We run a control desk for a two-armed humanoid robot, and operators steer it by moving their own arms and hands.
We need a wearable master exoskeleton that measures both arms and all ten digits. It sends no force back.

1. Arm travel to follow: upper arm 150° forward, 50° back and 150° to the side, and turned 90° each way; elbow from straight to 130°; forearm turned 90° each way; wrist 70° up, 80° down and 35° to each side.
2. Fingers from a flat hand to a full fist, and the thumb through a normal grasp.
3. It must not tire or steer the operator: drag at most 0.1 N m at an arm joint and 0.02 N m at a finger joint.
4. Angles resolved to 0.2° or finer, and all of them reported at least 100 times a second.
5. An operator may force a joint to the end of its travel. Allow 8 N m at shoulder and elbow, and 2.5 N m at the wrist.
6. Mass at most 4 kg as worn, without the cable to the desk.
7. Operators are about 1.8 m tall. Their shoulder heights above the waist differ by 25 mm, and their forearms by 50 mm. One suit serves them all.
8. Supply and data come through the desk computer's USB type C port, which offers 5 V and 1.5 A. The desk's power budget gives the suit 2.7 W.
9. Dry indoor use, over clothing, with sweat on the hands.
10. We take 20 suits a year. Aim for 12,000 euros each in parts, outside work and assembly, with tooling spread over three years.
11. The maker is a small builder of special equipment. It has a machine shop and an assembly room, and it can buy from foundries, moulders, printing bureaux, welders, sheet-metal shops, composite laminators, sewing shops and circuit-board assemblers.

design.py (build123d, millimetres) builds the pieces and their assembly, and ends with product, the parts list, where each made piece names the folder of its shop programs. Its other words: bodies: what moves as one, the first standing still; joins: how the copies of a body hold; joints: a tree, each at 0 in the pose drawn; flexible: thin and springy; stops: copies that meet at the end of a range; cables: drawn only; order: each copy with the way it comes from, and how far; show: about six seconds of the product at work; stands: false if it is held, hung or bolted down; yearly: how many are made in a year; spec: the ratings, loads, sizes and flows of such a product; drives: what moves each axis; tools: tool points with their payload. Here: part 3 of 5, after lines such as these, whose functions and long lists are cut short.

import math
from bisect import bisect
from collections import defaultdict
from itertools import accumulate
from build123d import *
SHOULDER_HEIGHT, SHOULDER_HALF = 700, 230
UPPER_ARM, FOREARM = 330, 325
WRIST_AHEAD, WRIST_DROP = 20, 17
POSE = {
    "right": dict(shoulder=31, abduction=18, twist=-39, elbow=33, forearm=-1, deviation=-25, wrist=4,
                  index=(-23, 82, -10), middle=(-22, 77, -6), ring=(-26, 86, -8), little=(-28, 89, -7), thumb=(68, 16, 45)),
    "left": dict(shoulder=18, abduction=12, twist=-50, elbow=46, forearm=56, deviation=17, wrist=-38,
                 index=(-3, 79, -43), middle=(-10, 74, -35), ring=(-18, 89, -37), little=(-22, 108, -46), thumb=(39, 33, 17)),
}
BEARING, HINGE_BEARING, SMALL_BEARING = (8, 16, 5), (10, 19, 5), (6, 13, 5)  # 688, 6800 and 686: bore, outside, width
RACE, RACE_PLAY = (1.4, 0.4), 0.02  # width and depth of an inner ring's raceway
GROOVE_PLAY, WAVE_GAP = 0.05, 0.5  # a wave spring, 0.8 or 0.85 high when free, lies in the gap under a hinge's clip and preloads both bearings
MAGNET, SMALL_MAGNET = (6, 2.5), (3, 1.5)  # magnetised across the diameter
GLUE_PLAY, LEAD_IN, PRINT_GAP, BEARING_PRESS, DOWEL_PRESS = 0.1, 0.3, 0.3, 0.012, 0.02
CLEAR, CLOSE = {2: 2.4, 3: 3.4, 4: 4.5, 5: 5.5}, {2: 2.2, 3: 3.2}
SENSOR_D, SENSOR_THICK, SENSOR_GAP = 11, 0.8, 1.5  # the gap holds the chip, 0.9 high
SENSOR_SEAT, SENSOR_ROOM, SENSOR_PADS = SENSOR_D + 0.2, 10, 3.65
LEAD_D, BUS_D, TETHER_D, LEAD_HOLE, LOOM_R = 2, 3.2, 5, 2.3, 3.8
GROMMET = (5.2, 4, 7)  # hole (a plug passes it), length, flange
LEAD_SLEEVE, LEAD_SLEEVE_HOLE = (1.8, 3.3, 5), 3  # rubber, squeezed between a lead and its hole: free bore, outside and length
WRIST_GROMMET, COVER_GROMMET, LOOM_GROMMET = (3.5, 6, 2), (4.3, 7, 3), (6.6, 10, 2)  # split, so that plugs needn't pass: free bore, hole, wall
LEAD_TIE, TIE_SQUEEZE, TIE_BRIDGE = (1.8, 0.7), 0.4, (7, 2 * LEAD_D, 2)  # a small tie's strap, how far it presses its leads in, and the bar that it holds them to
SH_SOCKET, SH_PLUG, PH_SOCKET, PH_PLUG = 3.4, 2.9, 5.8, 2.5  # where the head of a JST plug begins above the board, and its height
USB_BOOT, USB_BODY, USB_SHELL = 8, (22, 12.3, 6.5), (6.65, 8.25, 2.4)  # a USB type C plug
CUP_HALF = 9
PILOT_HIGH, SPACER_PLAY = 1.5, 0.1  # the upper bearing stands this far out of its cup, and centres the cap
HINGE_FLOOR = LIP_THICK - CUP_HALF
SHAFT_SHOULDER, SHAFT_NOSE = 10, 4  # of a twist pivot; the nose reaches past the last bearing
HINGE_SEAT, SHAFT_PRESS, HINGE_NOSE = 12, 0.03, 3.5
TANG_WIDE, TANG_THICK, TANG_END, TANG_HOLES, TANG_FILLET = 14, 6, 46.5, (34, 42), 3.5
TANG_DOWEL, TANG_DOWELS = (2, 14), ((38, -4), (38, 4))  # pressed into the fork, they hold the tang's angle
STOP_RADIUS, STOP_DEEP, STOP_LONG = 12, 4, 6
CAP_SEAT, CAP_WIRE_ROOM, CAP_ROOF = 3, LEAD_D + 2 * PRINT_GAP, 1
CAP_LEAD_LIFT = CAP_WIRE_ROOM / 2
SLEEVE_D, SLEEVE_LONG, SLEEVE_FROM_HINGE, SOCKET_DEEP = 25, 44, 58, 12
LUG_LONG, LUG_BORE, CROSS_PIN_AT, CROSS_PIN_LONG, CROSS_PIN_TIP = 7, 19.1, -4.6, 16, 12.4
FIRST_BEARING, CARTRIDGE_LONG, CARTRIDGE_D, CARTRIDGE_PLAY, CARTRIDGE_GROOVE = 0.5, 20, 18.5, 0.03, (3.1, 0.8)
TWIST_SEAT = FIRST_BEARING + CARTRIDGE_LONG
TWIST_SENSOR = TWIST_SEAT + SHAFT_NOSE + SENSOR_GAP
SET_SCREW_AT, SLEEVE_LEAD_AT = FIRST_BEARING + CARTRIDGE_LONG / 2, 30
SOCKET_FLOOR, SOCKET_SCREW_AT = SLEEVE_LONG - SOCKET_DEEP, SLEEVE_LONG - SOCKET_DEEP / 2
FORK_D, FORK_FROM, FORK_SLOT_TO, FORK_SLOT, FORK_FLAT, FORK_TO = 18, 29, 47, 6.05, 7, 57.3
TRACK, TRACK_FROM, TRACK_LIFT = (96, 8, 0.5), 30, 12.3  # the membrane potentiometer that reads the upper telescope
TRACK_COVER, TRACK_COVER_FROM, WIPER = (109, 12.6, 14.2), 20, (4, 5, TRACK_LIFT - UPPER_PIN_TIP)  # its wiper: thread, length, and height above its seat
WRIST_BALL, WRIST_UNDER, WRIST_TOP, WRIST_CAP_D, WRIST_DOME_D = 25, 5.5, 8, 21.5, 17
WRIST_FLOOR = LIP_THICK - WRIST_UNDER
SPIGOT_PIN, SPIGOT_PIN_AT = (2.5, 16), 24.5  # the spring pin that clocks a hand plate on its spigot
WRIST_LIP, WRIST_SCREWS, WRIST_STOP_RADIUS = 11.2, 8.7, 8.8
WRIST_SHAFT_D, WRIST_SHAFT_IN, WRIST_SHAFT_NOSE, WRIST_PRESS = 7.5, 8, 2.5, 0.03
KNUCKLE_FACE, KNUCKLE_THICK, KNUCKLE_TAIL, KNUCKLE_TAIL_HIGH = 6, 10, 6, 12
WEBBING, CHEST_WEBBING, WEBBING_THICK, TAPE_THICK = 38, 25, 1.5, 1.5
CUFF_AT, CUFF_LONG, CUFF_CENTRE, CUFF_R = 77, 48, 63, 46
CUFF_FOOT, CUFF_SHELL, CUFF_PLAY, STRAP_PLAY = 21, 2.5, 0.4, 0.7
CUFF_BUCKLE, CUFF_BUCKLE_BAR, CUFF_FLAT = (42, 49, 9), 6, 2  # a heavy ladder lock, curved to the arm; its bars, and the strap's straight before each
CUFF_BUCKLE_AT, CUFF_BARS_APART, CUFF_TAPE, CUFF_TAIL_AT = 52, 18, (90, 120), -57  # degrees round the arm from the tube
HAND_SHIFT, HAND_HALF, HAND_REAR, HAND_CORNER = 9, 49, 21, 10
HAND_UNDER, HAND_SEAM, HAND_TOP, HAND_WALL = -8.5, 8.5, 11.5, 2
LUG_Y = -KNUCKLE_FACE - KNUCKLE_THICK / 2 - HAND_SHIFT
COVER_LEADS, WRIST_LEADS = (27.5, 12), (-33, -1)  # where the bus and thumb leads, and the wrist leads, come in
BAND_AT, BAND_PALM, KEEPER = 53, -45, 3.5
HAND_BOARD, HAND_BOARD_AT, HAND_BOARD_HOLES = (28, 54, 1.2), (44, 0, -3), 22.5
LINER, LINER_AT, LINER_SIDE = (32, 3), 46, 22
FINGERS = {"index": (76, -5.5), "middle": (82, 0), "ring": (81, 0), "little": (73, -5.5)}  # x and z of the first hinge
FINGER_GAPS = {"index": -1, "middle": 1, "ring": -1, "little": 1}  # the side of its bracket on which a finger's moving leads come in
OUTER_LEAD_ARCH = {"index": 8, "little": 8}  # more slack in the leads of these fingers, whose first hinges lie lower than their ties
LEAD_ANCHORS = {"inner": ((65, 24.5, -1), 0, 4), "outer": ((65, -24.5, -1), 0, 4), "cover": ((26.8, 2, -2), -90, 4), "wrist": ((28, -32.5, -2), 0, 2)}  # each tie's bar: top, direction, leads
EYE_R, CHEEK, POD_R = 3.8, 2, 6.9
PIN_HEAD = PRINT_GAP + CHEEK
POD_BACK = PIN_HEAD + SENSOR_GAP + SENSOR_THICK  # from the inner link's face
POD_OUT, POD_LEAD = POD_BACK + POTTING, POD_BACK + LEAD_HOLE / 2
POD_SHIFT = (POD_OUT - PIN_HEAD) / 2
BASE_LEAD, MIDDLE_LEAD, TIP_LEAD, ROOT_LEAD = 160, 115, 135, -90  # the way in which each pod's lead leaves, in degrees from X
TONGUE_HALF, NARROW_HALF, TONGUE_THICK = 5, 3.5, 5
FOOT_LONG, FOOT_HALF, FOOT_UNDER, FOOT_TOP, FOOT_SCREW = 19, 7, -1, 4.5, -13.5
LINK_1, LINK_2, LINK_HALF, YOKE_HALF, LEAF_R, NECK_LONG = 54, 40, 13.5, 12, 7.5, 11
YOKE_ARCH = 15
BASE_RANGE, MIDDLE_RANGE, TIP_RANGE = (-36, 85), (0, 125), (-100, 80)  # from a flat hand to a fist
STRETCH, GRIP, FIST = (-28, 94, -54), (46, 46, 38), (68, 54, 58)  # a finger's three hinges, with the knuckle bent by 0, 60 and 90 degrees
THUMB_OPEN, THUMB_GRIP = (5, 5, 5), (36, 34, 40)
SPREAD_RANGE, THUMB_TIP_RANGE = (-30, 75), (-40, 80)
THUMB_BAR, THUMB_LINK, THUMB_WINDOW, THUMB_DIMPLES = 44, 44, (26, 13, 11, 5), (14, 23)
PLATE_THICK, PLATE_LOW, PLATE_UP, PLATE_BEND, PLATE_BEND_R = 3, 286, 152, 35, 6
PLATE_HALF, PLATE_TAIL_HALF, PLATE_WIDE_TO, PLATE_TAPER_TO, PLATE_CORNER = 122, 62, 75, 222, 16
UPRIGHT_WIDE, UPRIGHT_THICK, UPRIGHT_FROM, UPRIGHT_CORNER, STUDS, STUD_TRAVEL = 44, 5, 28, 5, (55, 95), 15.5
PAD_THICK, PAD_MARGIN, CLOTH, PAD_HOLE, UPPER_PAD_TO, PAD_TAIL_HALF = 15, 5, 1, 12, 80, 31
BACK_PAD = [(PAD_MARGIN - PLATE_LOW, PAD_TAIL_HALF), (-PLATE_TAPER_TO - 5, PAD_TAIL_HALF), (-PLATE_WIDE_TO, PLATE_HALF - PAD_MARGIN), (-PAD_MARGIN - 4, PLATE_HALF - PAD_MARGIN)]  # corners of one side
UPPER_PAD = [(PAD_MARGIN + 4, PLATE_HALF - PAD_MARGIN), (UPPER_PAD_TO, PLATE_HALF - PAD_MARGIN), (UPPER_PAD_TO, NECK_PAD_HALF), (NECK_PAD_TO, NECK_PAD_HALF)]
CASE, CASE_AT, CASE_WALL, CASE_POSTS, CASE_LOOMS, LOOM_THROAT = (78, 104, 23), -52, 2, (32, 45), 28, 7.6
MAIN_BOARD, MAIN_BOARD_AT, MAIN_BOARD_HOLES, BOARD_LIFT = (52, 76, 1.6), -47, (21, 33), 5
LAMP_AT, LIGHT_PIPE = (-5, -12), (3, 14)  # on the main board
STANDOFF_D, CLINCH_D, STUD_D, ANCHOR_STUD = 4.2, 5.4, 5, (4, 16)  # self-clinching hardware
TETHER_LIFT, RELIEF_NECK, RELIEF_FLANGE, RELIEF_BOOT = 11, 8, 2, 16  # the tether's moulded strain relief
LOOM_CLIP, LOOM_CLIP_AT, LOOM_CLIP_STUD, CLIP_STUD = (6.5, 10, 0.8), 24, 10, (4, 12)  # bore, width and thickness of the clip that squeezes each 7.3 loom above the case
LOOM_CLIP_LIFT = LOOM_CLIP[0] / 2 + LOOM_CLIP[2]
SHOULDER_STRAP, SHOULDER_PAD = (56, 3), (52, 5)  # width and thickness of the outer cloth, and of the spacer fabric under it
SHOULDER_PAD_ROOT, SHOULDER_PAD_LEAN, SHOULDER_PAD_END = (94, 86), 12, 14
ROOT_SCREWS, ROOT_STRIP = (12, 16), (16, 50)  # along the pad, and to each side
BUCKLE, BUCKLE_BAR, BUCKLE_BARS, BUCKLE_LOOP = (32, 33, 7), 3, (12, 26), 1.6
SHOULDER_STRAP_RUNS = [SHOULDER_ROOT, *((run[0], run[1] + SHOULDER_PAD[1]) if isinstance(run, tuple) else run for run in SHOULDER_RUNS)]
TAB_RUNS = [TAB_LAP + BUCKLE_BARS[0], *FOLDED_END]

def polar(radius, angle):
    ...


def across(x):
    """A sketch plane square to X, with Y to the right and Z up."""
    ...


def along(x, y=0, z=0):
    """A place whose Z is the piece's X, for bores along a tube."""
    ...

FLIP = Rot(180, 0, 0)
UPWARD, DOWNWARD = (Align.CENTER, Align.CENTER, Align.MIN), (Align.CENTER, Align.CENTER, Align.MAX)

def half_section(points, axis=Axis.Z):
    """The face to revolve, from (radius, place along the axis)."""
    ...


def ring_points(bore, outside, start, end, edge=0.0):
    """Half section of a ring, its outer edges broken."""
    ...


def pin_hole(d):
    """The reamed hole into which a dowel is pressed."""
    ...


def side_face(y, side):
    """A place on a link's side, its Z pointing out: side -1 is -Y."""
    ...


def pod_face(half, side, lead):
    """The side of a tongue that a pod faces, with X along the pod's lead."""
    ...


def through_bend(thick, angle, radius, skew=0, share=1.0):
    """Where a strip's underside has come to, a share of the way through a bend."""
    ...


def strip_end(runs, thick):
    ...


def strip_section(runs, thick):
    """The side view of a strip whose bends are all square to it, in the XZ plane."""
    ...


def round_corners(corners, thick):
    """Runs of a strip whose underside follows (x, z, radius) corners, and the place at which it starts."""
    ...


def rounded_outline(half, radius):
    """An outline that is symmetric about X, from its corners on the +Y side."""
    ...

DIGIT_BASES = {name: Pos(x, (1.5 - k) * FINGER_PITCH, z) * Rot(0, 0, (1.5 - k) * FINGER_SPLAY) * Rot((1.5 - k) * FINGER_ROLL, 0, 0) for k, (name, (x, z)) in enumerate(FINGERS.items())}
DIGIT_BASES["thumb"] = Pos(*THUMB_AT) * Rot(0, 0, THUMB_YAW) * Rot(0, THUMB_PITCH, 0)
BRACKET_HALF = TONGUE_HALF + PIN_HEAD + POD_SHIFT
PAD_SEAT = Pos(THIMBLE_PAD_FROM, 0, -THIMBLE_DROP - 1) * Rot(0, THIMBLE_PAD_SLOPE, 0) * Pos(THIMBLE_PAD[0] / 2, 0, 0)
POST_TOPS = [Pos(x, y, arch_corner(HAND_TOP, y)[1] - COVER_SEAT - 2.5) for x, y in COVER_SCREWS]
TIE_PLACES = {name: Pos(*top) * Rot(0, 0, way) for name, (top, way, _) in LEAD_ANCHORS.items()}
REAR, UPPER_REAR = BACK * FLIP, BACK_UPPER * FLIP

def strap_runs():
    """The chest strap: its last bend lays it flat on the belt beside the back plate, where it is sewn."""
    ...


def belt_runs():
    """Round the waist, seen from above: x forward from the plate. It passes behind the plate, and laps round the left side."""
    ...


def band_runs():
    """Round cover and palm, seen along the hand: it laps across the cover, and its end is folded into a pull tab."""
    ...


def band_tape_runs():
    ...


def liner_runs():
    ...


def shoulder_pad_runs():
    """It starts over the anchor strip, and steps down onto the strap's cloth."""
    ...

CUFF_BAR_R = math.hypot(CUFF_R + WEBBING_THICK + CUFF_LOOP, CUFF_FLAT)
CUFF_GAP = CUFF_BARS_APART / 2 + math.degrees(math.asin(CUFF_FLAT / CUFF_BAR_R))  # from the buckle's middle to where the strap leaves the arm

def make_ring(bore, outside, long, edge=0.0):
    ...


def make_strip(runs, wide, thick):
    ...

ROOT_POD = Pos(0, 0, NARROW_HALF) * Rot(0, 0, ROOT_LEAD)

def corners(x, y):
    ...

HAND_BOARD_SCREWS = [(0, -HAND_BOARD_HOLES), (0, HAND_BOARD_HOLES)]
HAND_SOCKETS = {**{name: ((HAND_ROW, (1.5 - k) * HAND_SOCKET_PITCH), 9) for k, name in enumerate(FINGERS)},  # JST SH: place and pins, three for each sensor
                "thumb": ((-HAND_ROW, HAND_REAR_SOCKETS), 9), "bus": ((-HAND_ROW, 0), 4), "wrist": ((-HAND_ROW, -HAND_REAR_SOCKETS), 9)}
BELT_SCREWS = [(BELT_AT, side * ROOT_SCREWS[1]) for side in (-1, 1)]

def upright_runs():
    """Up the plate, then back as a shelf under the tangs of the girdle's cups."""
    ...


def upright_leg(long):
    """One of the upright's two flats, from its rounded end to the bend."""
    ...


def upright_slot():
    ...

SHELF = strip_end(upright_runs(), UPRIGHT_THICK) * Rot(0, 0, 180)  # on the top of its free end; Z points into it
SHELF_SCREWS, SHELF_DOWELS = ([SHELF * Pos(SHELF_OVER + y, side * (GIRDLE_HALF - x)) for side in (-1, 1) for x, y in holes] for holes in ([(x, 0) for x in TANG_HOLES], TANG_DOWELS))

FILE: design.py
def make_upright():
    """Slides on two studs, to set the shoulder line's height."""
    stem, bend, shelf = upright_runs()
    with BuildPart() as upright:
        extrude(upright_leg(stem), UPRIGHT_THICK, dir=(0, 0, 1))
        extrude(Pos(stem, 0, 0) * strip_section([bend], UPRIGHT_THICK), UPRIGHT_WIDE / 2, dir=(0, 1, 0), both=True)
        extrude(SHELF * upright_leg(shelf), UPRIGHT_THICK, dir=Plane(SHELF).z_dir)
        extrude(upright_slot(), UPRIGHT_THICK, dir=(0, 0, 1), mode=Mode.SUBTRACT)
        for places, d in ((SHELF_SCREWS, 3), (SHELF_DOWELS, pin_hole(TANG_DOWEL[0]))):
            with Locations(*places):
                Cylinder(d / 2, UPRIGHT_THICK, align=UPWARD, mode=Mode.SUBTRACT)
    return upright.part


def make_case():
    """Covers the main board; its rim lies on the plate at z = 0."""
    long, wide, high = CASE
    with BuildPart() as case:
        with BuildSketch():
            RectangleRounded(long, wide, 7)
        extrude(amount=high)
        fillet(case.edges().group_by(Axis.Z)[-1], 3)
        with BuildSketch():
            RectangleRounded(long - 2 * CASE_WALL, wide - 2 * CASE_WALL, 5)
        extrude(amount=high - CASE_WALL, mode=Mode.SUBTRACT)
        with Locations((-long / 2, 0, 0)):  # a notch for the tether's strain relief, which the plate closes
            Box(2 * CASE_WALL, RELIEF_NECK + PRINT_GAP, TETHER_LIFT + RELIEF_NECK / 2, align=UPWARD, mode=Mode.SUBTRACT)
        with Locations(*[along(long / 2, side * CASE_LOOMS, high / 2 + 2) for side in (-1, 1)]):
            Cylinder(LOOM_GROMMET[1] / 2, 2 * CASE_WALL, mode=Mode.SUBTRACT)
            Box(high, LOOM_THROAT, 2 * CASE_WALL, align=(Align.MIN, Align.CENTER, Align.CENTER), mode=Mode.SUBTRACT)  # open to the rim, so the case lifts off the looms
        with Locations(*[(x, y, high - CASE_WALL) for x, y in corners(*CASE_POSTS)]):
            Cylinder(3.5, 2, align=DOWNWARD)
            Cylinder(CLEAR[3] / 2, 8, mode=Mode.SUBTRACT)
        with Locations((MAIN_BOARD_AT - CASE_AT + LAMP_AT[0], LAMP_AT[1], high)):
            Cylinder((LIGHT_PIPE[0] + GLUE_PLAY) / 2, CASE_WALL, align=DOWNWARD, mode=Mode.SUBTRACT)
    return case.part


def make_pad(half, holes=()):
    with BuildPart() as pad:
        extrude(rounded_outline(half, PLATE_CORNER), PAD_THICK, dir=(0, 0, 1))
        for hole in holes:
            with Locations(hole):
                Cylinder(PAD_HOLE / 2, PAD_THICK, align=UPWARD, mode=Mode.SUBTRACT)
    return pad.part


def cover_outline(half):
    with BuildSketch(mode=Mode.PRIVATE) as outline:
        offset(rounded_outline(half, PLATE_CORNER), CLOTH)
    return outline.sketch


def make_pad_cover(half):
    """The panel on a pad's face, sewn to its border and bonded to the foam."""
    with BuildPart() as cover:
        extrude(cover_outline(half), CLOTH, dir=(0, 0, 1))
    return cover.part


def border_runs(half):
    """Round a pad's side, from a seam in the middle of its lower edge."""
    turns = [(b[0] - a[0]) * (c[1] - b[1]) - (b[1] - a[1]) * (c[0] - b[0]) for a, b, c in zip([(half[0][0], 0), *half], half, [*half[1:], (half[-1][0], 0)])]
    side = [(half[0][0], GLUE_PLAY, 0), *((x, y, PLATE_CORNER - CLOTH * (turn > 0)) for (x, y), turn in zip(half, turns))]
    return round_corners([*side, *((x, -y, r) for x, y, r in reversed(side))], CLOTH)


def make_back_pad():
    return make_pad(BACK_PAD, BELT_SCREWS)


def make_upper_pad():
    return make_pad(UPPER_PAD)


def make_back_pad_cover():
    return make_pad_cover(BACK_PAD)


def make_upper_pad_cover():
    return make_pad_cover(UPPER_PAD)


def make_back_pad_border():
    return make_strip(border_runs(BACK_PAD)[0], PAD_THICK, CLOTH)


def make_upper_pad_border():
    return make_strip(border_runs(UPPER_PAD)[0], PAD_THICK, CLOTH)


SHOULDER_HOLES = [(ROOT_SCREWS[0], side * ROOT_SCREWS[1]) for side in (-1, 1)]


def make_shoulder_layer(runs, wide, thick, holes=()):
    end = strip_end(runs, thick)
    with BuildPart() as layer:
        extrude(strip_section(runs, thick), wide / 2, dir=(0, 1, 0), both=True)
        tips = [(end * Pos(0, side * wide / 2, thick / 2)).position for side in (-1, 1)]
        fillet([layer.edges().sort_by(lambda e: (e.center() - tip).length)[0] for tip in tips], SHOULDER_PAD_END)
        for hole in holes:
            with Locations(hole):
                Cylinder(CLEAR[4] / 2, thick, align=UPWARD, mode=Mode.SUBTRACT)
    return layer.part


def make_shoulder_strap():
    return make_shoulder_layer(SHOULDER_STRAP_RUNS, *SHOULDER_STRAP, SHOULDER_HOLES)


def make_shoulder_pad():
    return make_shoulder_layer(shoulder_pad_runs(), *SHOULDER_PAD)


def make_root_strip(hole=CLEAR[4]):
    with BuildPart() as strip:
        with BuildSketch():
            RectangleRounded(*ROOT_STRIP, 5)
            with Locations((0, -ROOT_SCREWS[1]), (0, ROOT_SCREWS[1])):
                Circle(hole / 2, mode=Mode.SUBTRACT)
        extrude(amount=PLATE_THICK)
    return strip.part


def make_anchor_strip():
    """Clamps a shoulder strap to the plate. It lies under the strap's padding, with its studs' heads flush."""
    return make_root_strip(ANCHOR_STUD[0])


def make_buckle_tab():
    return make_strip(TAB_RUNS, CHEST_WEBBING, WEBBING_THICK)


def make_chest_strap():
    """Through the buckle, down the chest, and back under the armpit to the belt."""
    def section(place, skew):
        half = CHEST_WEBBING / 2
        slant = half * math.tan(math.radians(skew))
        return place * Face(Wire.make_polygon([(-slant, -half, 0), (slant, half, 0), (slant, half, WEBBING_THICK), (-slant, -half, WEBBING_THICK)]))

    runs, place = strap_runs(), Location()
    skews = [0, *((*run, 0)[2] if isinstance(run, tuple) else None for run in runs), 0]
    with BuildPart() as strap:
        for k, run in enumerate(runs):
            if isinstance(run, tuple):
                loft([section(place * through_bend(WEBBING_THICK, *run, share=n / 8), skews[k + 1]) for n in range(9)])
            else:
                loft([section(place, skews[k]), section(place * Pos(run, 0, 0), skews[k + 2])], ruled=True)
            place *= strip_end([run], WEBBING_THICK)
    return strap.part


def make_left_chest_strap():
    return mirror(make_chest_strap(), Plane.XZ)


BELT_BEHIND = 12  # the run that lies behind the plate


def make_belt():
    runs = belt_runs()[0]
    middle = strip_end(runs[:BELT_BEHIND], WEBBING_THICK) * Pos(runs[BELT_BEHIND] / 2, 0, 0)
    with BuildPart() as belt:
        extrude(strip_section(runs, WEBBING_THICK), WEBBING / 2, dir=(0, 1, 0), both=True)
        with Locations(*[middle * Pos(side * ROOT_SCREWS[1], 0, 0) for side in (-1, 1)]):
            Cylinder(CLEAR[4] / 2, WEBBING_THICK, align=UPWARD, mode=Mode.SUBTRACT)
    return belt.part


# ======================================================================== bought parts

def make_screw(d, long, head, high, key=0.0, domed=False):
    with BuildPart() as screw:
        with BuildSketch(Plane.XZ):
            with BuildLine():
                Polyline((0, high), (0, -long), (0.38 * d, -long), (d / 2, 0.12 * d - long), (d / 2, 0), (head / 2, 0), (head / 2, 0.15 * high if domed else 0.9 * high))
                if domed:
                    RadiusArc((head / 2, 0.15 * high), (0.24 * head, high), -0.55 * head)
                    Line((0.24 * head, high), (0, high))
                else:
                    Polyline((head / 2, 0.9 * high), (head / 2 - 0.1 * high, high), (0, high))
            make_face()
        revolve(axis=Axis.Z)
        with BuildSketch(Plane.XY.offset(high)):
            if key:
                RegularPolygon(key / 2, 6, major_radius=False)
            else:
                Rectangle(0.5 * head, 0.5)
                Rectangle(0.5, 0.5 * head)
        extrude(amount=-0.55 * high, mode=Mode.SUBTRACT)
    return screw.part


def make_cap_screw(d, long):
    return make_screw(d, long, {2: 3.8, 3: 5.5, 4: 7}[d], d, {2: 1.5, 3: 2.5, 4: 3}[d])


def make_button_screw(d, long):
    return make_screw(d, long, 1.9 * d, 0.55 * d, {3: 2, 4: 2.5}[d], domed=True)


def make_set_screw(d=3, long=4):
    with BuildPart() as screw:
        revolve(half_section([(0, 0), (d / 2, 0), (d / 2, 0.12 * d - long), (0.38 * d, -long), (0, -long)]), Axis.Z)
        with BuildSketch():
            RegularPolygon(1.5 / 2, 6, major_radius=False)
        extrude(amount=-1.5, mode=Mode.SUBTRACT)
    return screw.part


def make_turned(points):
    with BuildPart() as part:
        revolve(half_section(points), Axis.Z)
    return part.part

def raceway(radius, wide, half):
    """The groove by which a bearing's balls hold its inner ring endwise."""
    return [(radius, wide / 2 - half), (radius - RACE[1], wide / 2 - half), (radius - RACE[1], wide / 2 + half), (radius, wide / 2 + half)]


def make_inner_ring(bearing):
    bore, outside, wide = bearing
    r, rim = bore / 2, bore / 2 + 0.16 * (outside - bore)
    return make_turned([(r + 0.15, 0), (rim, 0), *raceway(rim, wide, RACE[0] / 2 + RACE_PLAY), (rim, wide), (r + 0.15, wide), (r, wide - 0.15), (r, 0.15)])


def make_outer_ring(bearing):
    """With its balls and shields."""
    bore, outside, wide = bearing
    ring = 0.16 * (outside - bore)
    shield, r = bore / 2 + ring + 0.05, outside / 2
    return make_turned([(r - 0.15, 0), (r, 0.15), (r, wide - 0.15), (r - 0.15, wide), (r - ring, wide), (r - ring, wide - 0.3), (shield, wide - 0.3),
                        *reversed(raceway(shield, wide, RACE[0] / 2)), (shield, 0.3), (r - ring, 0.3), (r - ring, 0)])


def make_clip(groove, outside, thick):
    with BuildPart() as clip:
        with BuildSketch():
            Circle(outside / 2)
            Circle(groove / 2, mode=Mode.SUBTRACT)
            Rectangle(outside, 0.85 * groove, align=(Align.MIN, Align.CENTER), mode=Mode.SUBTRACT)
        extrude(amount=thick)
    return clip.part


def make_wave_spring(bearing):
    """It bears on the inner ring alone."""
    bore, outside, _ = bearing
    return make_ring(bore + 0.1, bore + 0.32 * (outside - bore), WAVE_GAP)


def make_dowel(d, long):
    return make_ring(0, d, long, 0.2)


def make_guide_pin(d, long):
    """A dowel with a thread in its outer end, by which it is pulled."""
    thread = d - 2
    return make_turned([(0, 0), *ring_points(thread, d, 0, long, 0.3)[1:], (thread / 2, long - 1.5 * thread), (0, long - 1.5 * thread)])


def make_wiper():
    """A sprung plastic tip in a body whose collar seats on the guide pin; the tip is at z = 0, pressed in as it sits."""
    d, long, high = WIPER
    return make_turned([(0, -high - long), (d / 2, -high - long), (d / 2, -high), (2.7, -high), (2.7, -0.9), (1.2, -0.9), (1.2, -0.6), (0.6, 0), (0, 0)])


def make_track():
    with BuildPart() as track:
        Box(*TRACK, align=(Align.MIN, Align.CENTER, Align.MIN))
    return track.part


def make_potting(d, high, lead):
    """Fills the room behind a sensor board. The lead's jacket is cast in as far as the middle, and its cores go on slack to the far side."""
    with BuildPart() as potting:
        Cylinder(d / 2, high, align=UPWARD)
        with Locations(along(-LEAD_D / 2, 0, lead)):
            Cylinder(LEAD_D / 2, d, align=UPWARD, mode=Mode.SUBTRACT)
    return potting.part


def make_lock_nut():
    """ISO 10511, M4."""
    with BuildPart() as nut:
        with BuildSketch():
            RegularPolygon(7 / 2, 6, major_radius=False)
        extrude(amount=3.2)
        Cylinder(3.3, 5, align=UPWARD)
        fillet(nut.edges().group_by(Axis.Z)[-1], 1)
        Cylinder(4 / 2, 5, align=UPWARD, mode=Mode.SUBTRACT)
    return nut.part


def make_knurled_nut():
    return make_turned([(2.5, 0), (5, 0), (5, 6.5), (10, 6.5), (10, 11.5), (2.5, 11.5)])


def make_clinch_nut():
    return make_turned([(2, -0.9), (CLINCH_D / 2, -0.9), (CLINCH_D / 2, 0), (3.95, 0), (3.95, 2), (2, 2)])


def make_strain_relief():
    """Its neck lies in the case's wall, from x = 0 inward, between two flanges. It stands on the plate."""
    high, gap = TETHER_LIFT + RELIEF_NECK / 2, CASE_WALL + PRINT_GAP
    with BuildPart() as relief:
        with Locations((CASE_WALL / 2, 0, 0)):
            Box(gap, RELIEF_NECK, high, align=UPWARD)
            with GridLocations(gap + RELIEF_FLANGE, 0, 2, 1):
                Box(RELIEF_FLANGE, RELIEF_NECK + 2 * RELIEF_FLANGE, high + RELIEF_FLANGE, align=UPWARD)
        with Locations(along(-RELIEF_FLANGE, 0, TETHER_LIFT)):
            Cone(TETHER_D / 2 + 0.8, RELIEF_NECK / 2 + 0.5, RELIEF_BOOT, align=DOWNWARD)
            Cylinder(TETHER_D / 2, 2 * RELIEF_BOOT, mode=Mode.SUBTRACT)
    return relief.part


def make_buckle():
    """A ladder lock: the tab's loop holds its first bar, the strap doubles round the second and wedges under the lip."""
    long, wide, high = BUCKLE
    start, lip = BUCKLE_BARS[0] - 3, -BUCKLE_LOOP - WEBBING_THICK
    with BuildPart() as buckle:
        with Locations((start, 0, BUCKLE_BAR / 2)):
            Box(long, wide, high, align=(Align.MIN, Align.CENTER, Align.MAX))
        fillet(buckle.edges().filter_by(Axis.Y), 2)
        with Locations((start, 0, BUCKLE_BAR / 2)):
            Box(long - 7, CHEST_WEBBING + 1.5, high, align=(Align.MIN, Align.CENTER, Align.MAX), mode=Mode.SUBTRACT)
        with Locations((start, 0, lip)):
            Box(long, CHEST_WEBBING + 1.5, high, align=(Align.MIN, Align.CENTER, Align.MIN), mode=Mode.SUBTRACT)
        with Locations(*[Pos(x, 0, 0) * Rot(90, 0, 0) for x in BUCKLE_BARS]):
            Cylinder(BUCKLE_BAR / 2, wide - 2)
    return buckle.part


def make_cuff_buckle():
    """A ladder lock that is curved about Y, the arm's axis. The strap's tail doubles round the bar on the -X side, over the lip."""
    (long, wide, high), between = CUFF_BUCKLE, WEBBING + 2 * STRAP_PLAY
    span = math.degrees((long - high) / 2 / CUFF_BAR_R)

    def arc(radius, start, end):
        return Edge.make_three_point_arc(*(polar(radius, 90 + angle) for angle in (start, (start + end) / 2, end)))

    with BuildPart() as buckle:
        with BuildSketch(Plane.XZ.offset(between / 2), Plane.XZ.offset(-wide / 2)):
            SlotArc(arc(CUFF_BAR_R - 1, -span, span), high + 2)
        extrude(amount=(wide - between) / 2)
        with BuildSketch(Plane.XZ):
            with Locations(*[polar(CUFF_BAR_R, 90 + side * CUFF_BARS_APART / 2) for side in (-1, 1)]):
                Circle(CUFF_BUCKLE_BAR / 2)
            SlotArc(arc(CUFF_R - BUCKLE_BAR / 2 - GLUE_PLAY, CUFF_GAP, span), BUCKLE_BAR)
        extrude(amount=wide / 2 - 1, both=True)
    return buckle.part


def make_tape(runs):
    """A pair of hook and loop tapes, closed."""
    return make_strip(runs, WEBBING - 2, TAPE_THICK)


def make_piping():
    """The cord along each edge of a shoulder strap, as far as its rounded end."""
    *runs, last = SHOULDER_STRAP_RUNS
    thick = SHOULDER_STRAP[1]
    with BuildPart() as piping:
        add(make_strip([*runs, last - SHOULDER_PAD_END], thick, thick))
        fillet([edge for edge in piping.edges() if edge.length > 2 * thick], 0.4 * thick)
    return piping.part


def make_tie(tube, lift=0):
    """Round a tube and the loom that lies on its +Z side, or on a cover that much higher."""
    def loop(more):
        big, small, apart = tube / 2 + more, LOOM_R + more, tube / 2 + lift + LOOM_R
        y, z = polar(1, math.degrees(math.asin((big - small) / apart)))
        with BuildSketch(mode=Mode.PRIVATE) as outline:
            with BuildLine():
                ThreePointArc((-big * y, big * z), (0, -big), (big * y, big * z))
                Line((big * y, big * z), (small * y, apart + small * z))
                ThreePointArc((small * y, apart + small * z), (0, apart + small), (-small * y, apart + small * z))
                Line((-small * y, apart + small * z), (-big * y, big * z))
            make_face()
        return across(0) * outline.sketch

    with BuildPart() as tie:
        extrude(loop(0.8), 1.25, both=True)
        with Locations((0, 0, -tube / 2)):
            Box(4, 4, 3.5, align=DOWNWARD)
        extrude(loop(0), 2, both=True, mode=Mode.SUBTRACT)
    return tie.part


def make_lead_tie(leads):
    """Round a bar of the hand plate, whose top is z = 0, and the leads that lie on it in pairs along X."""
    (wide, thick), (_, bar_wide, bar_thick), top = LEAD_TIE, TIE_BRIDGE, leads / 2 * LEAD_D - TIE_SQUEEZE
    with BuildPart() as tie:
        with BuildSketch(across(0)):
            with Locations((0, (top - bar_thick) / 2)):
                RectangleRounded(bar_wide + 2 * thick, top + bar_thick + 2 * thick, thick)
                Rectangle(bar_wide, top + bar_thick, mode=Mode.SUBTRACT)
        extrude(amount=wide / 2, both=True)
        with Locations((0, 0, top)):
            Box(3.2, 3.2, 2.8, align=UPWARD)
    return tie.part


def make_loom_clip():
    """A P-clip, screwed shut: the loom runs along X, and both tabs lie on z = 0."""
    bore, wide, thick = LOOM_CLIP
    with BuildPart() as clip:
        with BuildSketch():
            with Locations((0, -LOOM_CLIP_STUD)):
                Circle(wide / 2)
                Rectangle(wide, LOOM_CLIP_STUD, align=(Align.CENTER, Align.MIN))
                Circle(CLEAR[4] / 2, mode=Mode.SUBTRACT)
        extrude(amount=2 * thick)
        with Locations(along(0, 0, LOOM_CLIP_LIFT)):
            Cylinder(LOOM_CLIP_LIFT, wide)
            Cylinder(bore / 2, wide, mode=Mode.SUBTRACT)
    return clip.part


def make_grommet():
    """Its shank is squeezed in the hole."""
    hole, long, flange = GROMMET
    shank = hole / 2 + 0.25
    return make_turned([(LEAD_D / 2, -long), (shank - 0.5, -long), (shank, 0.5 - long), (shank, 0), (flange / 2, 0), (flange / 2 - 0.5, 1), (LEAD_D / 2, 1)])


def make_split_grommet(bore, hole, wall):
    """Its wall lies between z = 0 and -wall."""
    r, rim, lip = hole / 2, hole / 2 + 0.6, 0.8
    return make_turned([(bore / 2, lip), (rim, lip), (rim, 0), (r, 0), (r, -wall), (rim, -wall), (r, -wall - lip), (bore / 2, -wall - lip)])


def make_lead_sleeve():
    return make_ring(*LEAD_SLEEVE)


def make_light_pipe():
    d, long = LIGHT_PIPE
    return make_turned([(0, -long), (d / 2, -long), (d / 2, 0), (d / 2 + 0.4, 0), (d / 2, 0.6), (0, 0.6)])


def make_board_plug(pins, pitch, wide, high):
    """A rib on one side keys it."""
    with BuildPart() as plug:
        Box(wide, (pins + 1) * pitch, high, align=UPWARD)
        with Locations((wide / 2, 0, 0)):
            Box(0.8, pitch, high, align=UPWARD)
    return plug.part


def make_usb_plug():
    """USB type C, lying flat; the cable enters at x = 0."""
    with BuildPart() as plug:
        with Locations((USB_BOOT, 0, 0)):
            Box(*USB_BODY, align=(Align.MIN, Align.CENTER, Align.MIN))
        fillet(plug.edges().filter_by(Axis.X), 2)
        with Locations(along(0, 0, USB_BODY[2] / 2)):
            Cone(TETHER_D / 2 + 0.3, TETHER_D / 2 + 0.6, USB_BOOT, align=UPWARD)
        with BuildSketch(across(USB_BOOT + USB_BODY[0])):
            with Locations((0, USB_BODY[2] / 2)):
                SlotOverall(*USB_SHELL[1:])
        extrude(amount=USB_SHELL[0])
    return plug.part


def make_plug(long, wide, high):
    """A mated pair of inline plugs along X."""
    with BuildPart() as plug:
        Box(long, wide, high)
        fillet(plug.edges().filter_by(Axis.X), 1)
        with Locations((0, 0, high / 2)):
            Box(long / 2, wide / 2, 1.2, align=UPWARD)
    return plug.part


# ======================================================================== where each copy stands, what holds it, and when it goes in

PLACES, BODIES = defaultdict(list), defaultdict(list, frame=[])
JOINS, JOINTS, STOPS, CABLES, ORDER = [], [], [], [], []
X, Y, Z, BACKWARD, DOWN = (1, 0, 0), (0, 1, 0), (0, 0, 1), (-1, 0, 0), (0, 0, -1)
BLACK_LEAD, WHITE_LEAD = "black rubber", "#eeeae2 plastic"


class Side:
    """Everything is laid out as for the right arm; the left one mirrors it."""

    def __init__(self, name):
        self.name, self.sign = name, -1 if name == "left" else 1

    def body(self, name):
        return name if name == "frame" else f"{self.name} {name}"

    def handed(self, piece):
        return piece if self.sign > 0 else f"Left {piece.lower()}"

    def vector(self, v):
        return [round(c, 5) for c in (v.X, self.sign * v.Y, v.Z)]

    def way(self, place, way):
        return self.vector(((place * Pos(*way)).position - place.position).normalized())

    def put(self, piece, place, body="frame"):
        PLACES[piece].append(Plane(*([c * s for c, s in zip(v, (1, self.sign, 1))] for v in (place.position, Plane(place).x_dir, Plane(place).z_dir))).location)
        copy = f"{piece}-{len(PLACES[piece])}"
        BODIES[self.body(body)].append(copy)
        return copy

    def step(self, copies, place, way, travel):
        return {"put": copies if isinstance(copies, list) else [copies], "from": self.way(place, way), "travel": travel}

    def group(self, name, steps, place, way, travel):
        return [{"group": self.body(name), "steps": steps}, self.step("@" + self.body(name), place, way, travel)]

    def screws(self, piece, places, body, travel=22):
        """Screws that go in along their own axis: one step."""
        return self.step([self.put(piece, place, body) for place in places], places[0], Z, travel)

    def joint(self, name, on, place, axis, limits, pose, stop, kind="hinge", **words):
        """The body that it moves has the joint's name. stop: what meets at each end, then what it meets."""
        # Wrist and digits are worked by the wearer's hand. The joints above them run free and follow the limb that they measure, as a gauge follows its work.
        holds_by = "hand" if name.split()[0] in ("deviation", "wrist", *DIGIT_BASES) else "load"
        span = [limit - pose for limit in limits]
        way = [c * (self.sign if kind == "hinge" else 1) for c in self.way(place, axis)]
        JOINTS.append({"name": self.body(name), "type": kind, "on": self.body(on), "moves": self.body(name), "at": self.vector(place.position), "axis": way, "range": span, "holds_by": holds_by, **words})
        STOPS.extend({"joint": self.body(name), "at": end, "between": [piece, stop[-1]]} for end, piece in zip(span, (stop[0], stop[-2])))

    def cable(self, d, finish, stations):
        """Through (body, point) stations."""
        points = [p for _, p in stations]
        ways = [((points[min(k + 1, len(points) - 1)] - p).normalized() if k + 1 < len(points) else Vector()) + ((p - points[k - 1]).normalized() if k else Vector()) for k, p in enumerate(points)]
        CABLES.append({"d": d, "finish": finish, "through": [[self.body(body), self.vector(p), self.vector(way.normalized())] for (body, p), way in zip(stations, ways)]})


def on(body, place, *points):
    return [(body, (place * Pos(*p)).position) for p in points]


def about(middle, travel):
    return middle - travel / 2, middle + travel / 2


def join(kind, host, *copies):
    JOINS.extend([copy, host, kind] for copy in copies)


def threaded(*bands):
    return [{"put": [band], "in_place": "threaded"} for band in bands]


def bearing(side, size, place, housing, shaft, seat="press"):
    """housing and shaft are (copy, body). The outer ring is pressed in; the inner one is a push fit, is bonded, or slides under a wave spring"""
    rings = [side.put(f"Bearing {size} {ring} ring", place, body) for ring, (_, body) in (("inner", shaft), ("outer", housing))]
    if seat:
        join(seat, shaft[0], rings[0])
    join("press", housing[0], rings[1])
    return rings


def bearing_pair(side, size, wide, spacer, place, floor, top, cup, shaft):
    """The steps that put two bearings into a cup, with a spacer between their outer rings. Retaining compound holds the lower inner ring, which takes the pull along the shaft."""
    stack = [bearing(side, size, place * Pos(0, 0, floor), cup, shaft, seat="glue"), side.put(spacer, place * Pos(0, 0, floor + wide), cup[1]),
             bearing(side, size, place * Pos(0, 0, top - wide), cup, shaft, seat=None)]
    return [side.step(piece, place, Z, top - floor + 6) for piece in stack]


def clip_and_magnet(side, place, nose, shaft, clip="E-clip", magnet="Magnet", spring=None):
    """place lies on the last bearing's face."""
    sprung = [side.step(side.put(spring, place, shaft[1]), place, Z, 8)] if spring else []
    ring = side.put(clip, place * Pos(0, 0, WAVE_GAP if spring else 0), shaft[1])
    disc = side.put(magnet, place * Pos(0, 0, nose - (MAGNET if magnet == "Magnet" else SMALL_MAGNET)[1]), shaft[1])
    join("snap", shaft[0], ring)
    join("glue", shaft[0], disc)
    return [*sprung, side.step(ring, place, BACKWARD, 20), side.step(disc, place, Z, 8)]


def sensor(side, place, host):
    """place lies on the board's back, its Z away from the magnet, its X toward the lead's pads."""
    board = side.put("Sensor board", place * FLIP, host[1])
    join("glue", host[0], board)  # a bead of soft glue all round its seat
    return board


def plugged(side, body, board, thick, at, pins=3):
    """A JST SH plug in the socket at that place of a board: the copy, and the ends of its cables, one for each three pins."""
    place, cables = board * Pos(*at, thick + SH_SOCKET), pins // 3
    return side.put(f"Plug SH {pins}", place, body), [on(body, place * Pos(0, 1.5 * (cables - 1) - 3 * k), (0, 0, SH_PLUG + 1.8), (0, 0, -1)) for k in range(cables)]


def twist_pivot(side, place, body, shaft, mouth, wall=0):
    """A sleeve at place, on a shaft whose own place at the sleeve's mouth is mouth. In a housing of that wall it has no tube, and its lead leaves by the socket."""
    sleeve = side.put("Twist sleeve", place, body), body
    pin = side.put("Cross pin", mouth * Pos(CROSS_PIN_AT, 0, -CROSS_PIN_TIP), shaft[1])
    join("press", shaft[0], pin)
    carrier = side.put("Bearing cartridge", place * along(FIRST_BEARING), body), body
    first, second = (bearing(side, 688, place * along(x), carrier, shaft) for x in (FIRST_BEARING, TWIST_SEAT - BEARING[2]))
    board = sensor(side, place * along(TWIST_SENSOR + SENSOR_THICK) * Rot(0, 0, 180), sleeve)
    fitted = [{"put": [carrier[0]]}, side.step(first, place, BACKWARD, 8), side.step(second, place, X, 8)]
    cartridge = [side.step(pin, mouth, DOWN, 20), *side.group(f"{shaft[1]} cartridge", fitted, place, X, 28),
                 *clip_and_magnet(side, mouth * along(TWIST_SEAT), SHAFT_NOSE, shaft)]
    grip = [] if wall else [sleeved(side, "Grommet", place * Pos(SLEEVE_LEAD_AT, 0, SLEEVE_D / 2), sleeve)]
    housing = [{"put": [sleeve[0]]}, *grip, side.step(board, place, BACKWARD, 36)]
    lock = side.screws("Set screw", [place * Pos(SET_SCREW_AT, 0, (CARTRIDGE_D - CARTRIDGE_PLAY) / 2 - CARTRIDGE_GROOVE[1] + 4)], body, 8)
    socket_screw = side.screws("Button screw M3x8", [place * Pos(SOCKET_SCREW_AT, 0, SLEEVE_D / 2 + wall)], body, 12 + 3 * wall)
    way_out = [(x, 0, 0) for x in (SOCKET_SCREW_AT, SLEEVE_LONG + wall)] if wall else [(SLEEVE_LEAD_AT, 0, z) for z in (6, SLEEVE_D / 2, SLEEVE_D / 2 + 3)]
    lead = on(body, place, (TWIST_SENSOR + SENSOR_THICK + 0.5, 0, SENSOR_PADS - 1), *way_out)
    return dict(sleeve=sleeve[0], stop=(pin, sleeve[0]), cartridge=cartridge, housing=housing, lock=lock, socket_screw=socket_screw, lead=lead)


def sleeved(side, piece, place, host):
    """A rubber sleeve that grips a lead, pushed into its host against the place's Z: the step."""
    sleeve = side.put(piece, place, host[1])
    join("press", host[0], sleeve)
    return side.step(sleeve, place, Z, 8)


def capped(side, name, piece, place, body, half, nose, screws, dome, sleeve):
    """A cup's cap with its sensor: the steps, and the start of the lead."""
    back = half + nose + SENSOR_GAP + SENSOR_THICK
    cap = side.put(piece, place, body), body
    board, potting = sensor(side, place * Pos(0, 0, back) * Rot(0, 0, 180), cap), side.put("Cap potting", place * Pos(0, 0, back), body)
    join("glue", cap[0], potting)
    grip = sleeved(side, sleeve, place * along((dome - LEAD_SLEEVE[2]) / 2, 0, back + CAP_LEAD_LIFT), cap)
    fitted = [{"put": [cap[0]]}, grip, {"put": [potting], "in_place": "poured"}, side.step(board, place, DOWN, 12)]
    steps = [*side.group(f"{name} cap", fitted, place, Z, 12),
             side.screws("Cap screw M2x8", [place * Pos(0, y, half - PILOT_HIGH + CAP_SEAT) for y in (screws, -screws)], body, 18)]
    return steps, on(body, place, *((x, 0, back + CAP_LEAD_LIFT) for x in (0, dome / 2 + 2, dome / 2 + 4.5)))


def hinge(side, name, kind, place, body, lever_place, lever_body, lever_mids, screws, dome):
    """A cup at place on a lever's shaft; lever_mids are where the lever lies with a stop pin in the middle of its slot."""
    cup = side.put(f"{kind} cup", place, body), body
    lever = side.put("Lever", lever_place, lever_body)
    shaft = side.put("Hinge shaft", lever_place, lever_body), lever_body
    pins = [side.put("Stop pin", mid * Pos(-STOP_RADIUS, 0, STOP_DEEP - STOP_LONG - CUP_HALF), body) for mid in lever_mids]
    join("press", lever, shaft[0])
    join("press", cup[0], *pins)
    bearings = bearing_pair(side, 6800, HINGE_BEARING[2], "Hinge spacer", place, HINGE_FLOOR, CUP_HALF, cup, shaft)
    cap, lead = capped(side, name, f"{kind} cap", place, body, CUP_HALF, HINGE_NOSE, screws, dome, "Lead sleeve")
    steps = [{"put": [lever]}, side.step(shaft[0], place, DOWN, 32),
             *side.group(f"{name} cup", [{"put": [cup[0]]}, side.step(pins, place, DOWN, 10), *bearings], place, Z, 28),
             *clip_and_magnet(side, place * Pos(0, 0, CUP_HALF), HINGE_NOSE, shaft, "Hinge E-clip", spring="Wave washer"), *cap]
    return dict(cup=cup[0], lever=lever, stop=(*pins, lever), steps=steps, lead=lead)


def wrist_pivot(side, name, place, body, knuckle, pin_place):
    cup = side.put("Wrist cup", place, body), body
    shaft = side.put("Wrist shaft", place, knuckle[1]), knuckle[1]
    pin = side.put("Small stop pin", pin_place * Pos(WRIST_STOP_RADIUS, 0, -KNUCKLE_FACE - STOP_DEEP), knuckle[1])
    join("press", knuckle[0], shaft[0], pin)
    bearings = bearing_pair(side, 686, SMALL_BEARING[2], "Wrist spacer", place, WRIST_FLOOR, WRIST_TOP, cup, shaft)
    cap, lead = capped(side, name, "Wrist cap", place * Rot(0, 0, 180 * (name == "wrist")), body, WRIST_TOP, WRIST_SHAFT_NOSE, WRIST_SCREWS, WRIST_DOME_D, "White lead sleeve")
    pressed = [side.step(shaft[0], place, Z, 12), side.step(pin, place, Z, 10)]
    steps = [*side.group(f"{name} cup", [{"put": [cup[0]]}, *bearings], place, Z, 20),
             *clip_and_magnet(side, place * Pos(0, 0, WRIST_TOP), WRIST_SHAFT_NOSE, shaft, "Small E-clip", "Small magnet", "Small wave washer"), *cap]
    return dict(cup=cup[0], stop=(pin, cup[0]), pressed=pressed, steps=steps, lead=lead)


def tang_fixings(side, place, fork):
    """Two dowels set the tang's angle in its fork, and two screws clamp it."""
    dowels = side.screws("Tang dowel", [place * Pos(x, y, FORK_FLAT - TANG_DOWEL[1]) for x, y in TANG_DOWELS], fork[1], 18)
    join("press", fork[0], *dowels["put"])
    return [dowels, side.screws("Button screw M3x16", [place * Pos(x, 0, FORK_FLAT) for x in TANG_HOLES], fork[1])]


def sensed_pin(side, piece, inner, face, outer, pod):
    """A pin through the inner link's tongue, from that face. The board in the outer link's pod reads the magnet in its head."""
    pin = side.put(piece, face, inner[1])
    magnet = side.put("Small magnet", face * Pos(0, 0, PIN_HEAD - SMALL_MAGNET[1]), inner[1])
    board, potting = sensor(side, pod * Pos(0, 0, POD_BACK) * Rot(0, 0, 180), outer), side.put("Potting", pod * Pos(0, 0, POD_BACK), outer[1])
    join("press", inner[0], pin)
    join("glue", pin, magnet)
    join("glue", outer[0], potting)
    steps = [side.step(pin, face, Z, 22), *(side.step(c, pod, Z, 10) for c in (magnet, board)), {"put": [potting], "in_place": "poured"}]
    return steps, on(outer[1], pod, (0, 0, POD_LEAD), (POD_R + 2, 0, POD_LEAD))


def digit(side, name, base, angles):
    """A bracket and three links: its steps, and its leads as far as the bracket."""
    thumb, pod = name == "thumb", -side.sign
    first, second, third = parts = [f"{name} {part}" for part in ("base", "middle", "tip")]

    def after(pose, *which):
        return {side.body(parts[k]): pose[k] - angles[k] for k in which}

    centre = base * Pos(0, -pod * POD_SHIFT, 0)
    link = centre * Rot(0, angles[0], 0)
    bracket = side.put("Digit bracket", base, "wrist"), "wrist"
    root = side.put("Thumb bar" if thumb else "Finger link", link, first), first
    base_pin, base_lead = sensed_pin(side, "Base pin", root, link * side_face(pod * TONGUE_HALF, pod), bracket, centre * pod_face(TONGUE_HALF, pod, BASE_LEAD))
    thumb_aside = {side.body("thumb base"): -POSE[side.name]["thumb"][0]} if name in ("index", "middle") else {}
    side.joint(first, "wrist", centre, Y, BASE_RANGE, angles[0], (root[0], bracket[0]), after=after(THUMB_GRIP, 1) if thumb else {**thumb_aside, **after(FIST, 1)})
    steps = [{"put": [root[0]]}, side.step(bracket[0], centre * Rot(0, sum(BASE_RANGE) / 2, 0), BACKWARD, 16), *base_pin]
    leads = [base_lead + on("wrist", base, (-FOOT_LONG, pod * (TONGUE_HALF + POD_LEAD - POD_SHIFT), 3 if thumb else 3 - FINGERS[name][1] / 3))]
    if thumb:
        knuckle, tongue, limits, pod = link * Pos(THUMB_BAR, 0, 0), TONGUE_HALF, THUMB_TIP_RANGE, -1
        yoke = knuckle * Rot(0, 0, angles[1] - 90)
        middle = side.put(side.handed("Thumb link"), yoke, second), second
        pin, lead = sensed_pin(side, "Pivot pin", root, knuckle * Pos(0, 0, NARROW_HALF), middle, yoke * ROOT_POD)
        side.joint(second, first, knuckle, Z, SPREAD_RANGE, angles[1], (root[0], middle[0]), after=after(THUMB_OPEN, 0))
        steps += [side.step(middle[0], knuckle * Rot(0, 0, angles[1] - sum(SPREAD_RANGE) / 2), X, 18), *pin]
        tip_hinge = yoke * Pos(THUMB_LINK, 0, 0)
        way_in = on(first, link, (18, 0, 9)) + on("wrist", base, (-2, -4, 19))
        leads.append(lead + way_in)
        way_in = on(second, yoke, (33, -9, 14), (20, -5, 15), (3, -4, 15)) + [(body, p + Vector(0, 0, 2.2)) for body, p in way_in]
    else:
        knuckle, tongue, limits = link * Pos(LINK_1, 0, 0), NARROW_HALF, TIP_RANGE
        yoke = knuckle * Rot(0, angles[1], 0)
        middle = side.put("Finger yoke", yoke, second), second
        pin, lead = sensed_pin(side, "Base pin", middle, yoke * side_face(pod * TONGUE_HALF, pod), root, knuckle * pod_face(TONGUE_HALF, pod, MIDDLE_LEAD))
        side.joint(second, first, knuckle, Y, MIDDLE_RANGE, angles[1], (root[0], middle[0]), **({"after": thumb_aside} if thumb_aside else {}))
        steps += [side.step(middle[0], knuckle * Rot(0, sum(MIDDLE_RANGE) / 2 - YOKE_ARCH, 0), X, 16), *pin]
        tip_hinge = yoke * Pos(LINK_2, 0, 0)
        gap, arch = FINGER_GAPS[name], OUTER_LEAD_ARCH.get(name, 0)

        def past_bracket(lift):
            """Beside the first hinge's axis, so that bending the finger takes next to no slack."""
            beside = gap * (BRACKET_HALF + 1.7)
            over_link = (32, gap * 2, 13.5 + lift + arch), (20, gap * 8, 12 + lift + arch / 4), (9 + arch / 2, beside + pod * POD_SHIFT, 5 + lift)
            return on(first, link, *over_link) + on("wrist", base, (-1, beside, 2.5 - FINGERS[name][1] / 3 + lift))

        leads.append(lead + on(first, link, (44, pod * 7.5, 12 + arch)) + past_bracket(0))
        way_in = on(second, yoke, (23, pod * 6, 13), (8, pod * 3, 15)) + on(first, link, (LINK_1 + 3, 0, 15.5), (44, 0, 15.5 + arch)) + past_bracket(LEAD_D + 0.2)  # an arch that the links draw flat
    tip = tip_hinge * Rot(0, angles[2], 0)
    thimble = side.put({"thumb": "Thumb", "little": "Small"}.get(name, "Finger") + " thimble", tip, third), third
    pad = side.put("Thimble pad", tip * PAD_SEAT * FLIP, third)
    join("glue", thimble[0], pad)
    pin, lead = sensed_pin(side, "Base pin" if thumb else "Pivot pin", thimble, tip * side_face(pod * tongue, pod), middle, tip_hinge * pod_face(tongue, pod, TIP_LEAD))
    side.joint(third, second, tip_hinge, Y, limits, angles[2], (middle[0], thimble[0]))
    lined = [{"put": [thimble[0]]}, side.step(pad, tip * PAD_SEAT, BACKWARD, 40)]
    steps += [*side.group(f"{name} thimble", lined, tip_hinge * Rot(0, sum(limits) / 2, 0), X, 22), *pin]
    leads.append(lead + way_in)
    return [*side.group(name, steps, base, Z, 24), side.screws("Button screw M3x10", [base * Pos(FOOT_SCREW, 0, FOOT_TOP)], "wrist", 16)], leads


def grommet(side, piece, place, host):
    """A split grommet round leads that are already laid, pushed into its host against the place's Z: the step."""
    copy = side.put(piece, place, host[1])
    join("snap", host[0], copy)
    return side.step(copy, place, Z, 8)


def hand(side, place, pose, cup, wrist_leads):
    """Gives the steps that build the hand unit aside, those that wire and close it on the wrist, and the way of the bus's two pairs to the board."""
    plate, cover = (side.put(side.handed(piece), place, "wrist") for piece in ("Hand plate", "Hand cover"))
    inserts = [side.put("Insert M2", place * post, "wrist") for post in POST_TOPS]
    liner = side.put("Hand liner", place * Pos(LINER_AT, 0, 0) * Rot(0, 0, 90) * liner_runs()[1], "wrist")
    board_place = place * Pos(*HAND_BOARD_AT)
    board = side.put("Hand board", board_place, "wrist")
    band = side.put("Palm band", place * Pos(BAND_AT, 0, 0) * Rot(0, 0, 90) * band_runs()[1], "wrist")
    tape = side.put("Palm band tape", place * Pos(BAND_AT, 0, 0) * Rot(0, 0, 90) * band_tape_runs()[1], "wrist")
    feet = [side.screws("Insert M3", [place * base * Pos(FOOT_SCREW, 0, FOOT_UNDER)], "wrist", 12) for base in DIGIT_BASES.values()]
    join("press", plate, *inserts, *(insert for step in feet for insert in step["put"]))  # knurled, and set with heat
    pin = side.screws("Spring pin", [place * Pos(SPIGOT_PIN_AT, LUG_Y, -SPIGOT_PIN[1] / 2)], "wrist", 20)
    join("glue", plate, liner, cup)  # the spigot is bonded with epoxy over its whole length
    join("press", cup, *pin["put"])
    join("tie", cover, band)  # it is drawn tight round the unit and through the keeper
    join("sew", band, tape)  # hook tape is sewn to one end and loop tape to the other
    wrist_grommet = grommet(side, "Wrist grommet", place * Pos(HAND_REAR, *WRIST_LEADS) * Rot(0, -90, 0), (plate, "wrist"))
    steps = [{"put": [plate]}, side.step(inserts, place, Z, 12), *feet, side.step(liner, place, DOWN, 15), side.step(board, place, Z, 20),
             side.screws("Tapping screw", [board_place * Pos(x, y, HAND_BOARD[2]) for x, y in HAND_BOARD_SCREWS], "wrist", 16)]
    leads = {}
    for name, base in DIGIT_BASES.items():
        more, leads[name] = digit(side, name, place * base, pose[name])
        steps += more
    plugs, ends = zip(*(plugged(side, "wrist", board_place, HAND_BOARD[2], *held) for held in HAND_SOCKETS.values()))
    ends = dict(zip(HAND_SOCKETS, ends))
    ties = [side.put(f"Lead tie {count}", place * TIE_PLACES[name], "wrist") for name, (*_, count) in LEAD_ANCHORS.items()]
    join("tie", plate, *ties)
    closing = [pin, side.step(list(plugs), place, Z, 15), wrist_grommet, *({"put": [tie], "in_place": "tied"} for tie in ties), side.step(cover, place, Z, 15),
               side.screws("Cap screw M2x6", [place * post * Pos(0, 0, 2) for post in POST_TOPS], "wrist", 12),
               grommet(side, "Cover grommet", place * Pos(*COVER_LEADS, HAND_TOP), (cover, "wrist")), *threaded(band, tape)]

    def through_cover(angle):
        x, y = polar(LEAD_D / math.sqrt(2), angle)
        return on("wrist", place * Pos(*COVER_LEADS), (2 * x - 3, 2 * y, HAND_TOP + 8), (x, y, HAND_TOP + 1), (x, y, HAND_SEAM - 1)) + under_tie("cover", 1 if x > 0 else -1, y < 0)

    def under_tie(name, column, row, way=1):
        return on("wrist", place * TIE_PLACES[name], *((k * way * TIE_BRIDGE[0] / 2, column * LEAD_D / 2, (row + 0.5) * LEAD_D) for k in (-1, 1)))

    for k, (name, gap) in enumerate(FINGER_GAPS.items()):
        ways = [[], *(under_tie("inner" if k < 2 else "outer", -gap, row, -1) for row in (0, 1))]
        for lead, way, end in zip(leads[name], ways, ends[name]):
            side.cable(LEAD_D, WHITE_LEAD, lead + way + end)
    turned_back = [on("wrist", place, (34, 27, 4)), *(through_cover(angle) + on("wrist", place * TIE_PLACES["cover"], (7.5, y, 5), (2, y + 2.5, 7.5)) for angle, y in ((135, -1), (45, 1.5)))]
    for lead, way, end in zip(leads["thumb"], turned_back, ends["thumb"]):
        side.cable(LEAD_D, WHITE_LEAD, lead + way + end)
    for lead, column, end in zip(wrist_leads, (-1, 1), ends["wrist"][::-2]):
        y, z = WRIST_LEADS
        side.cable(LEAD_D, WHITE_LEAD, lead + on("wrist", place, *((HAND_REAR + x, y + column * LEAD_D / 2, z) for x in (-3, 1))) + under_tie("wrist", column, 0)
                   + on("wrist", place * TIE_PLACES["wrist"], (6.5 - column, 4, 5)) + end)
    return steps, closing, [through_cover(angle) + on("wrist", place * TIE_PLACES["cover"], (5.5, y, 6)) + ends["bus"][0] for angle, y in ((-135, 2), (-45, 3.5))]


def strands(trunk, count):
    """A loom's cables side by side: the first in its middle, the others round it."""
    points, out, normal = [p for _, p in trunk], [[] for _ in range(count + 1)], Vector(0, 1, 0)
    for k, (body, p) in enumerate(trunk):
        way = (points[min(k + 1, len(points) - 1)] - points[max(k - 1, 0)]).normalized()
        normal = (normal - way * normal.dot(way)).normalized()
        out[0].append((body, p))
        for n in range(count):
            a, b = polar((BUS_D + LEAD_D) / 2 + 0.05, 360 * n / count)
            out[n + 1].append((body, p + normal * a + way.cross(normal) * b))
    return out


CASE_PLACE, MAIN_PLACE = REAR * Pos(CASE_AT, 0, 0), REAR * Pos(MAIN_BOARD_AT, 0, BOARD_LIFT)

STEM_IN = Rot(90, 0, 0) * Rot(0, 0, -90)
PLUG_AT, PLUG, USB_AT = (-14, 32, 30), (20, 8, 5), (-155, -155, 0)


def links(pose):
    """The place of each link of a right arm."""
    root = Plane((0, -SHOULDER_HALF, SHOULDER_HEIGHT), DOWN, (0, -1, 0)).location
    shoulder = root * Rot(0, 0, pose["shoulder"])
    upper = shoulder * Rot(0, -pose["abduction"], 0)
    twist = upper * Pos(UPPER_ARM, 0, 0) * Rot(pose["twist"], 0, 0)
    elbow = twist * Rot(0, 0, pose["elbow"])
    forearm = elbow * Rot(pose["forearm"], 0, 0)
    deviation = forearm * Pos(FOREARM, 0, 0) * Rot(0, 0, pose["deviation"])
    wrist = deviation * Pos(WRIST_AHEAD, 0, -WRIST_DROP) * Rot(0, pose["wrist"], 0)
    return root, shoulder, upper, twist, elbow, forearm, deviation, wrist
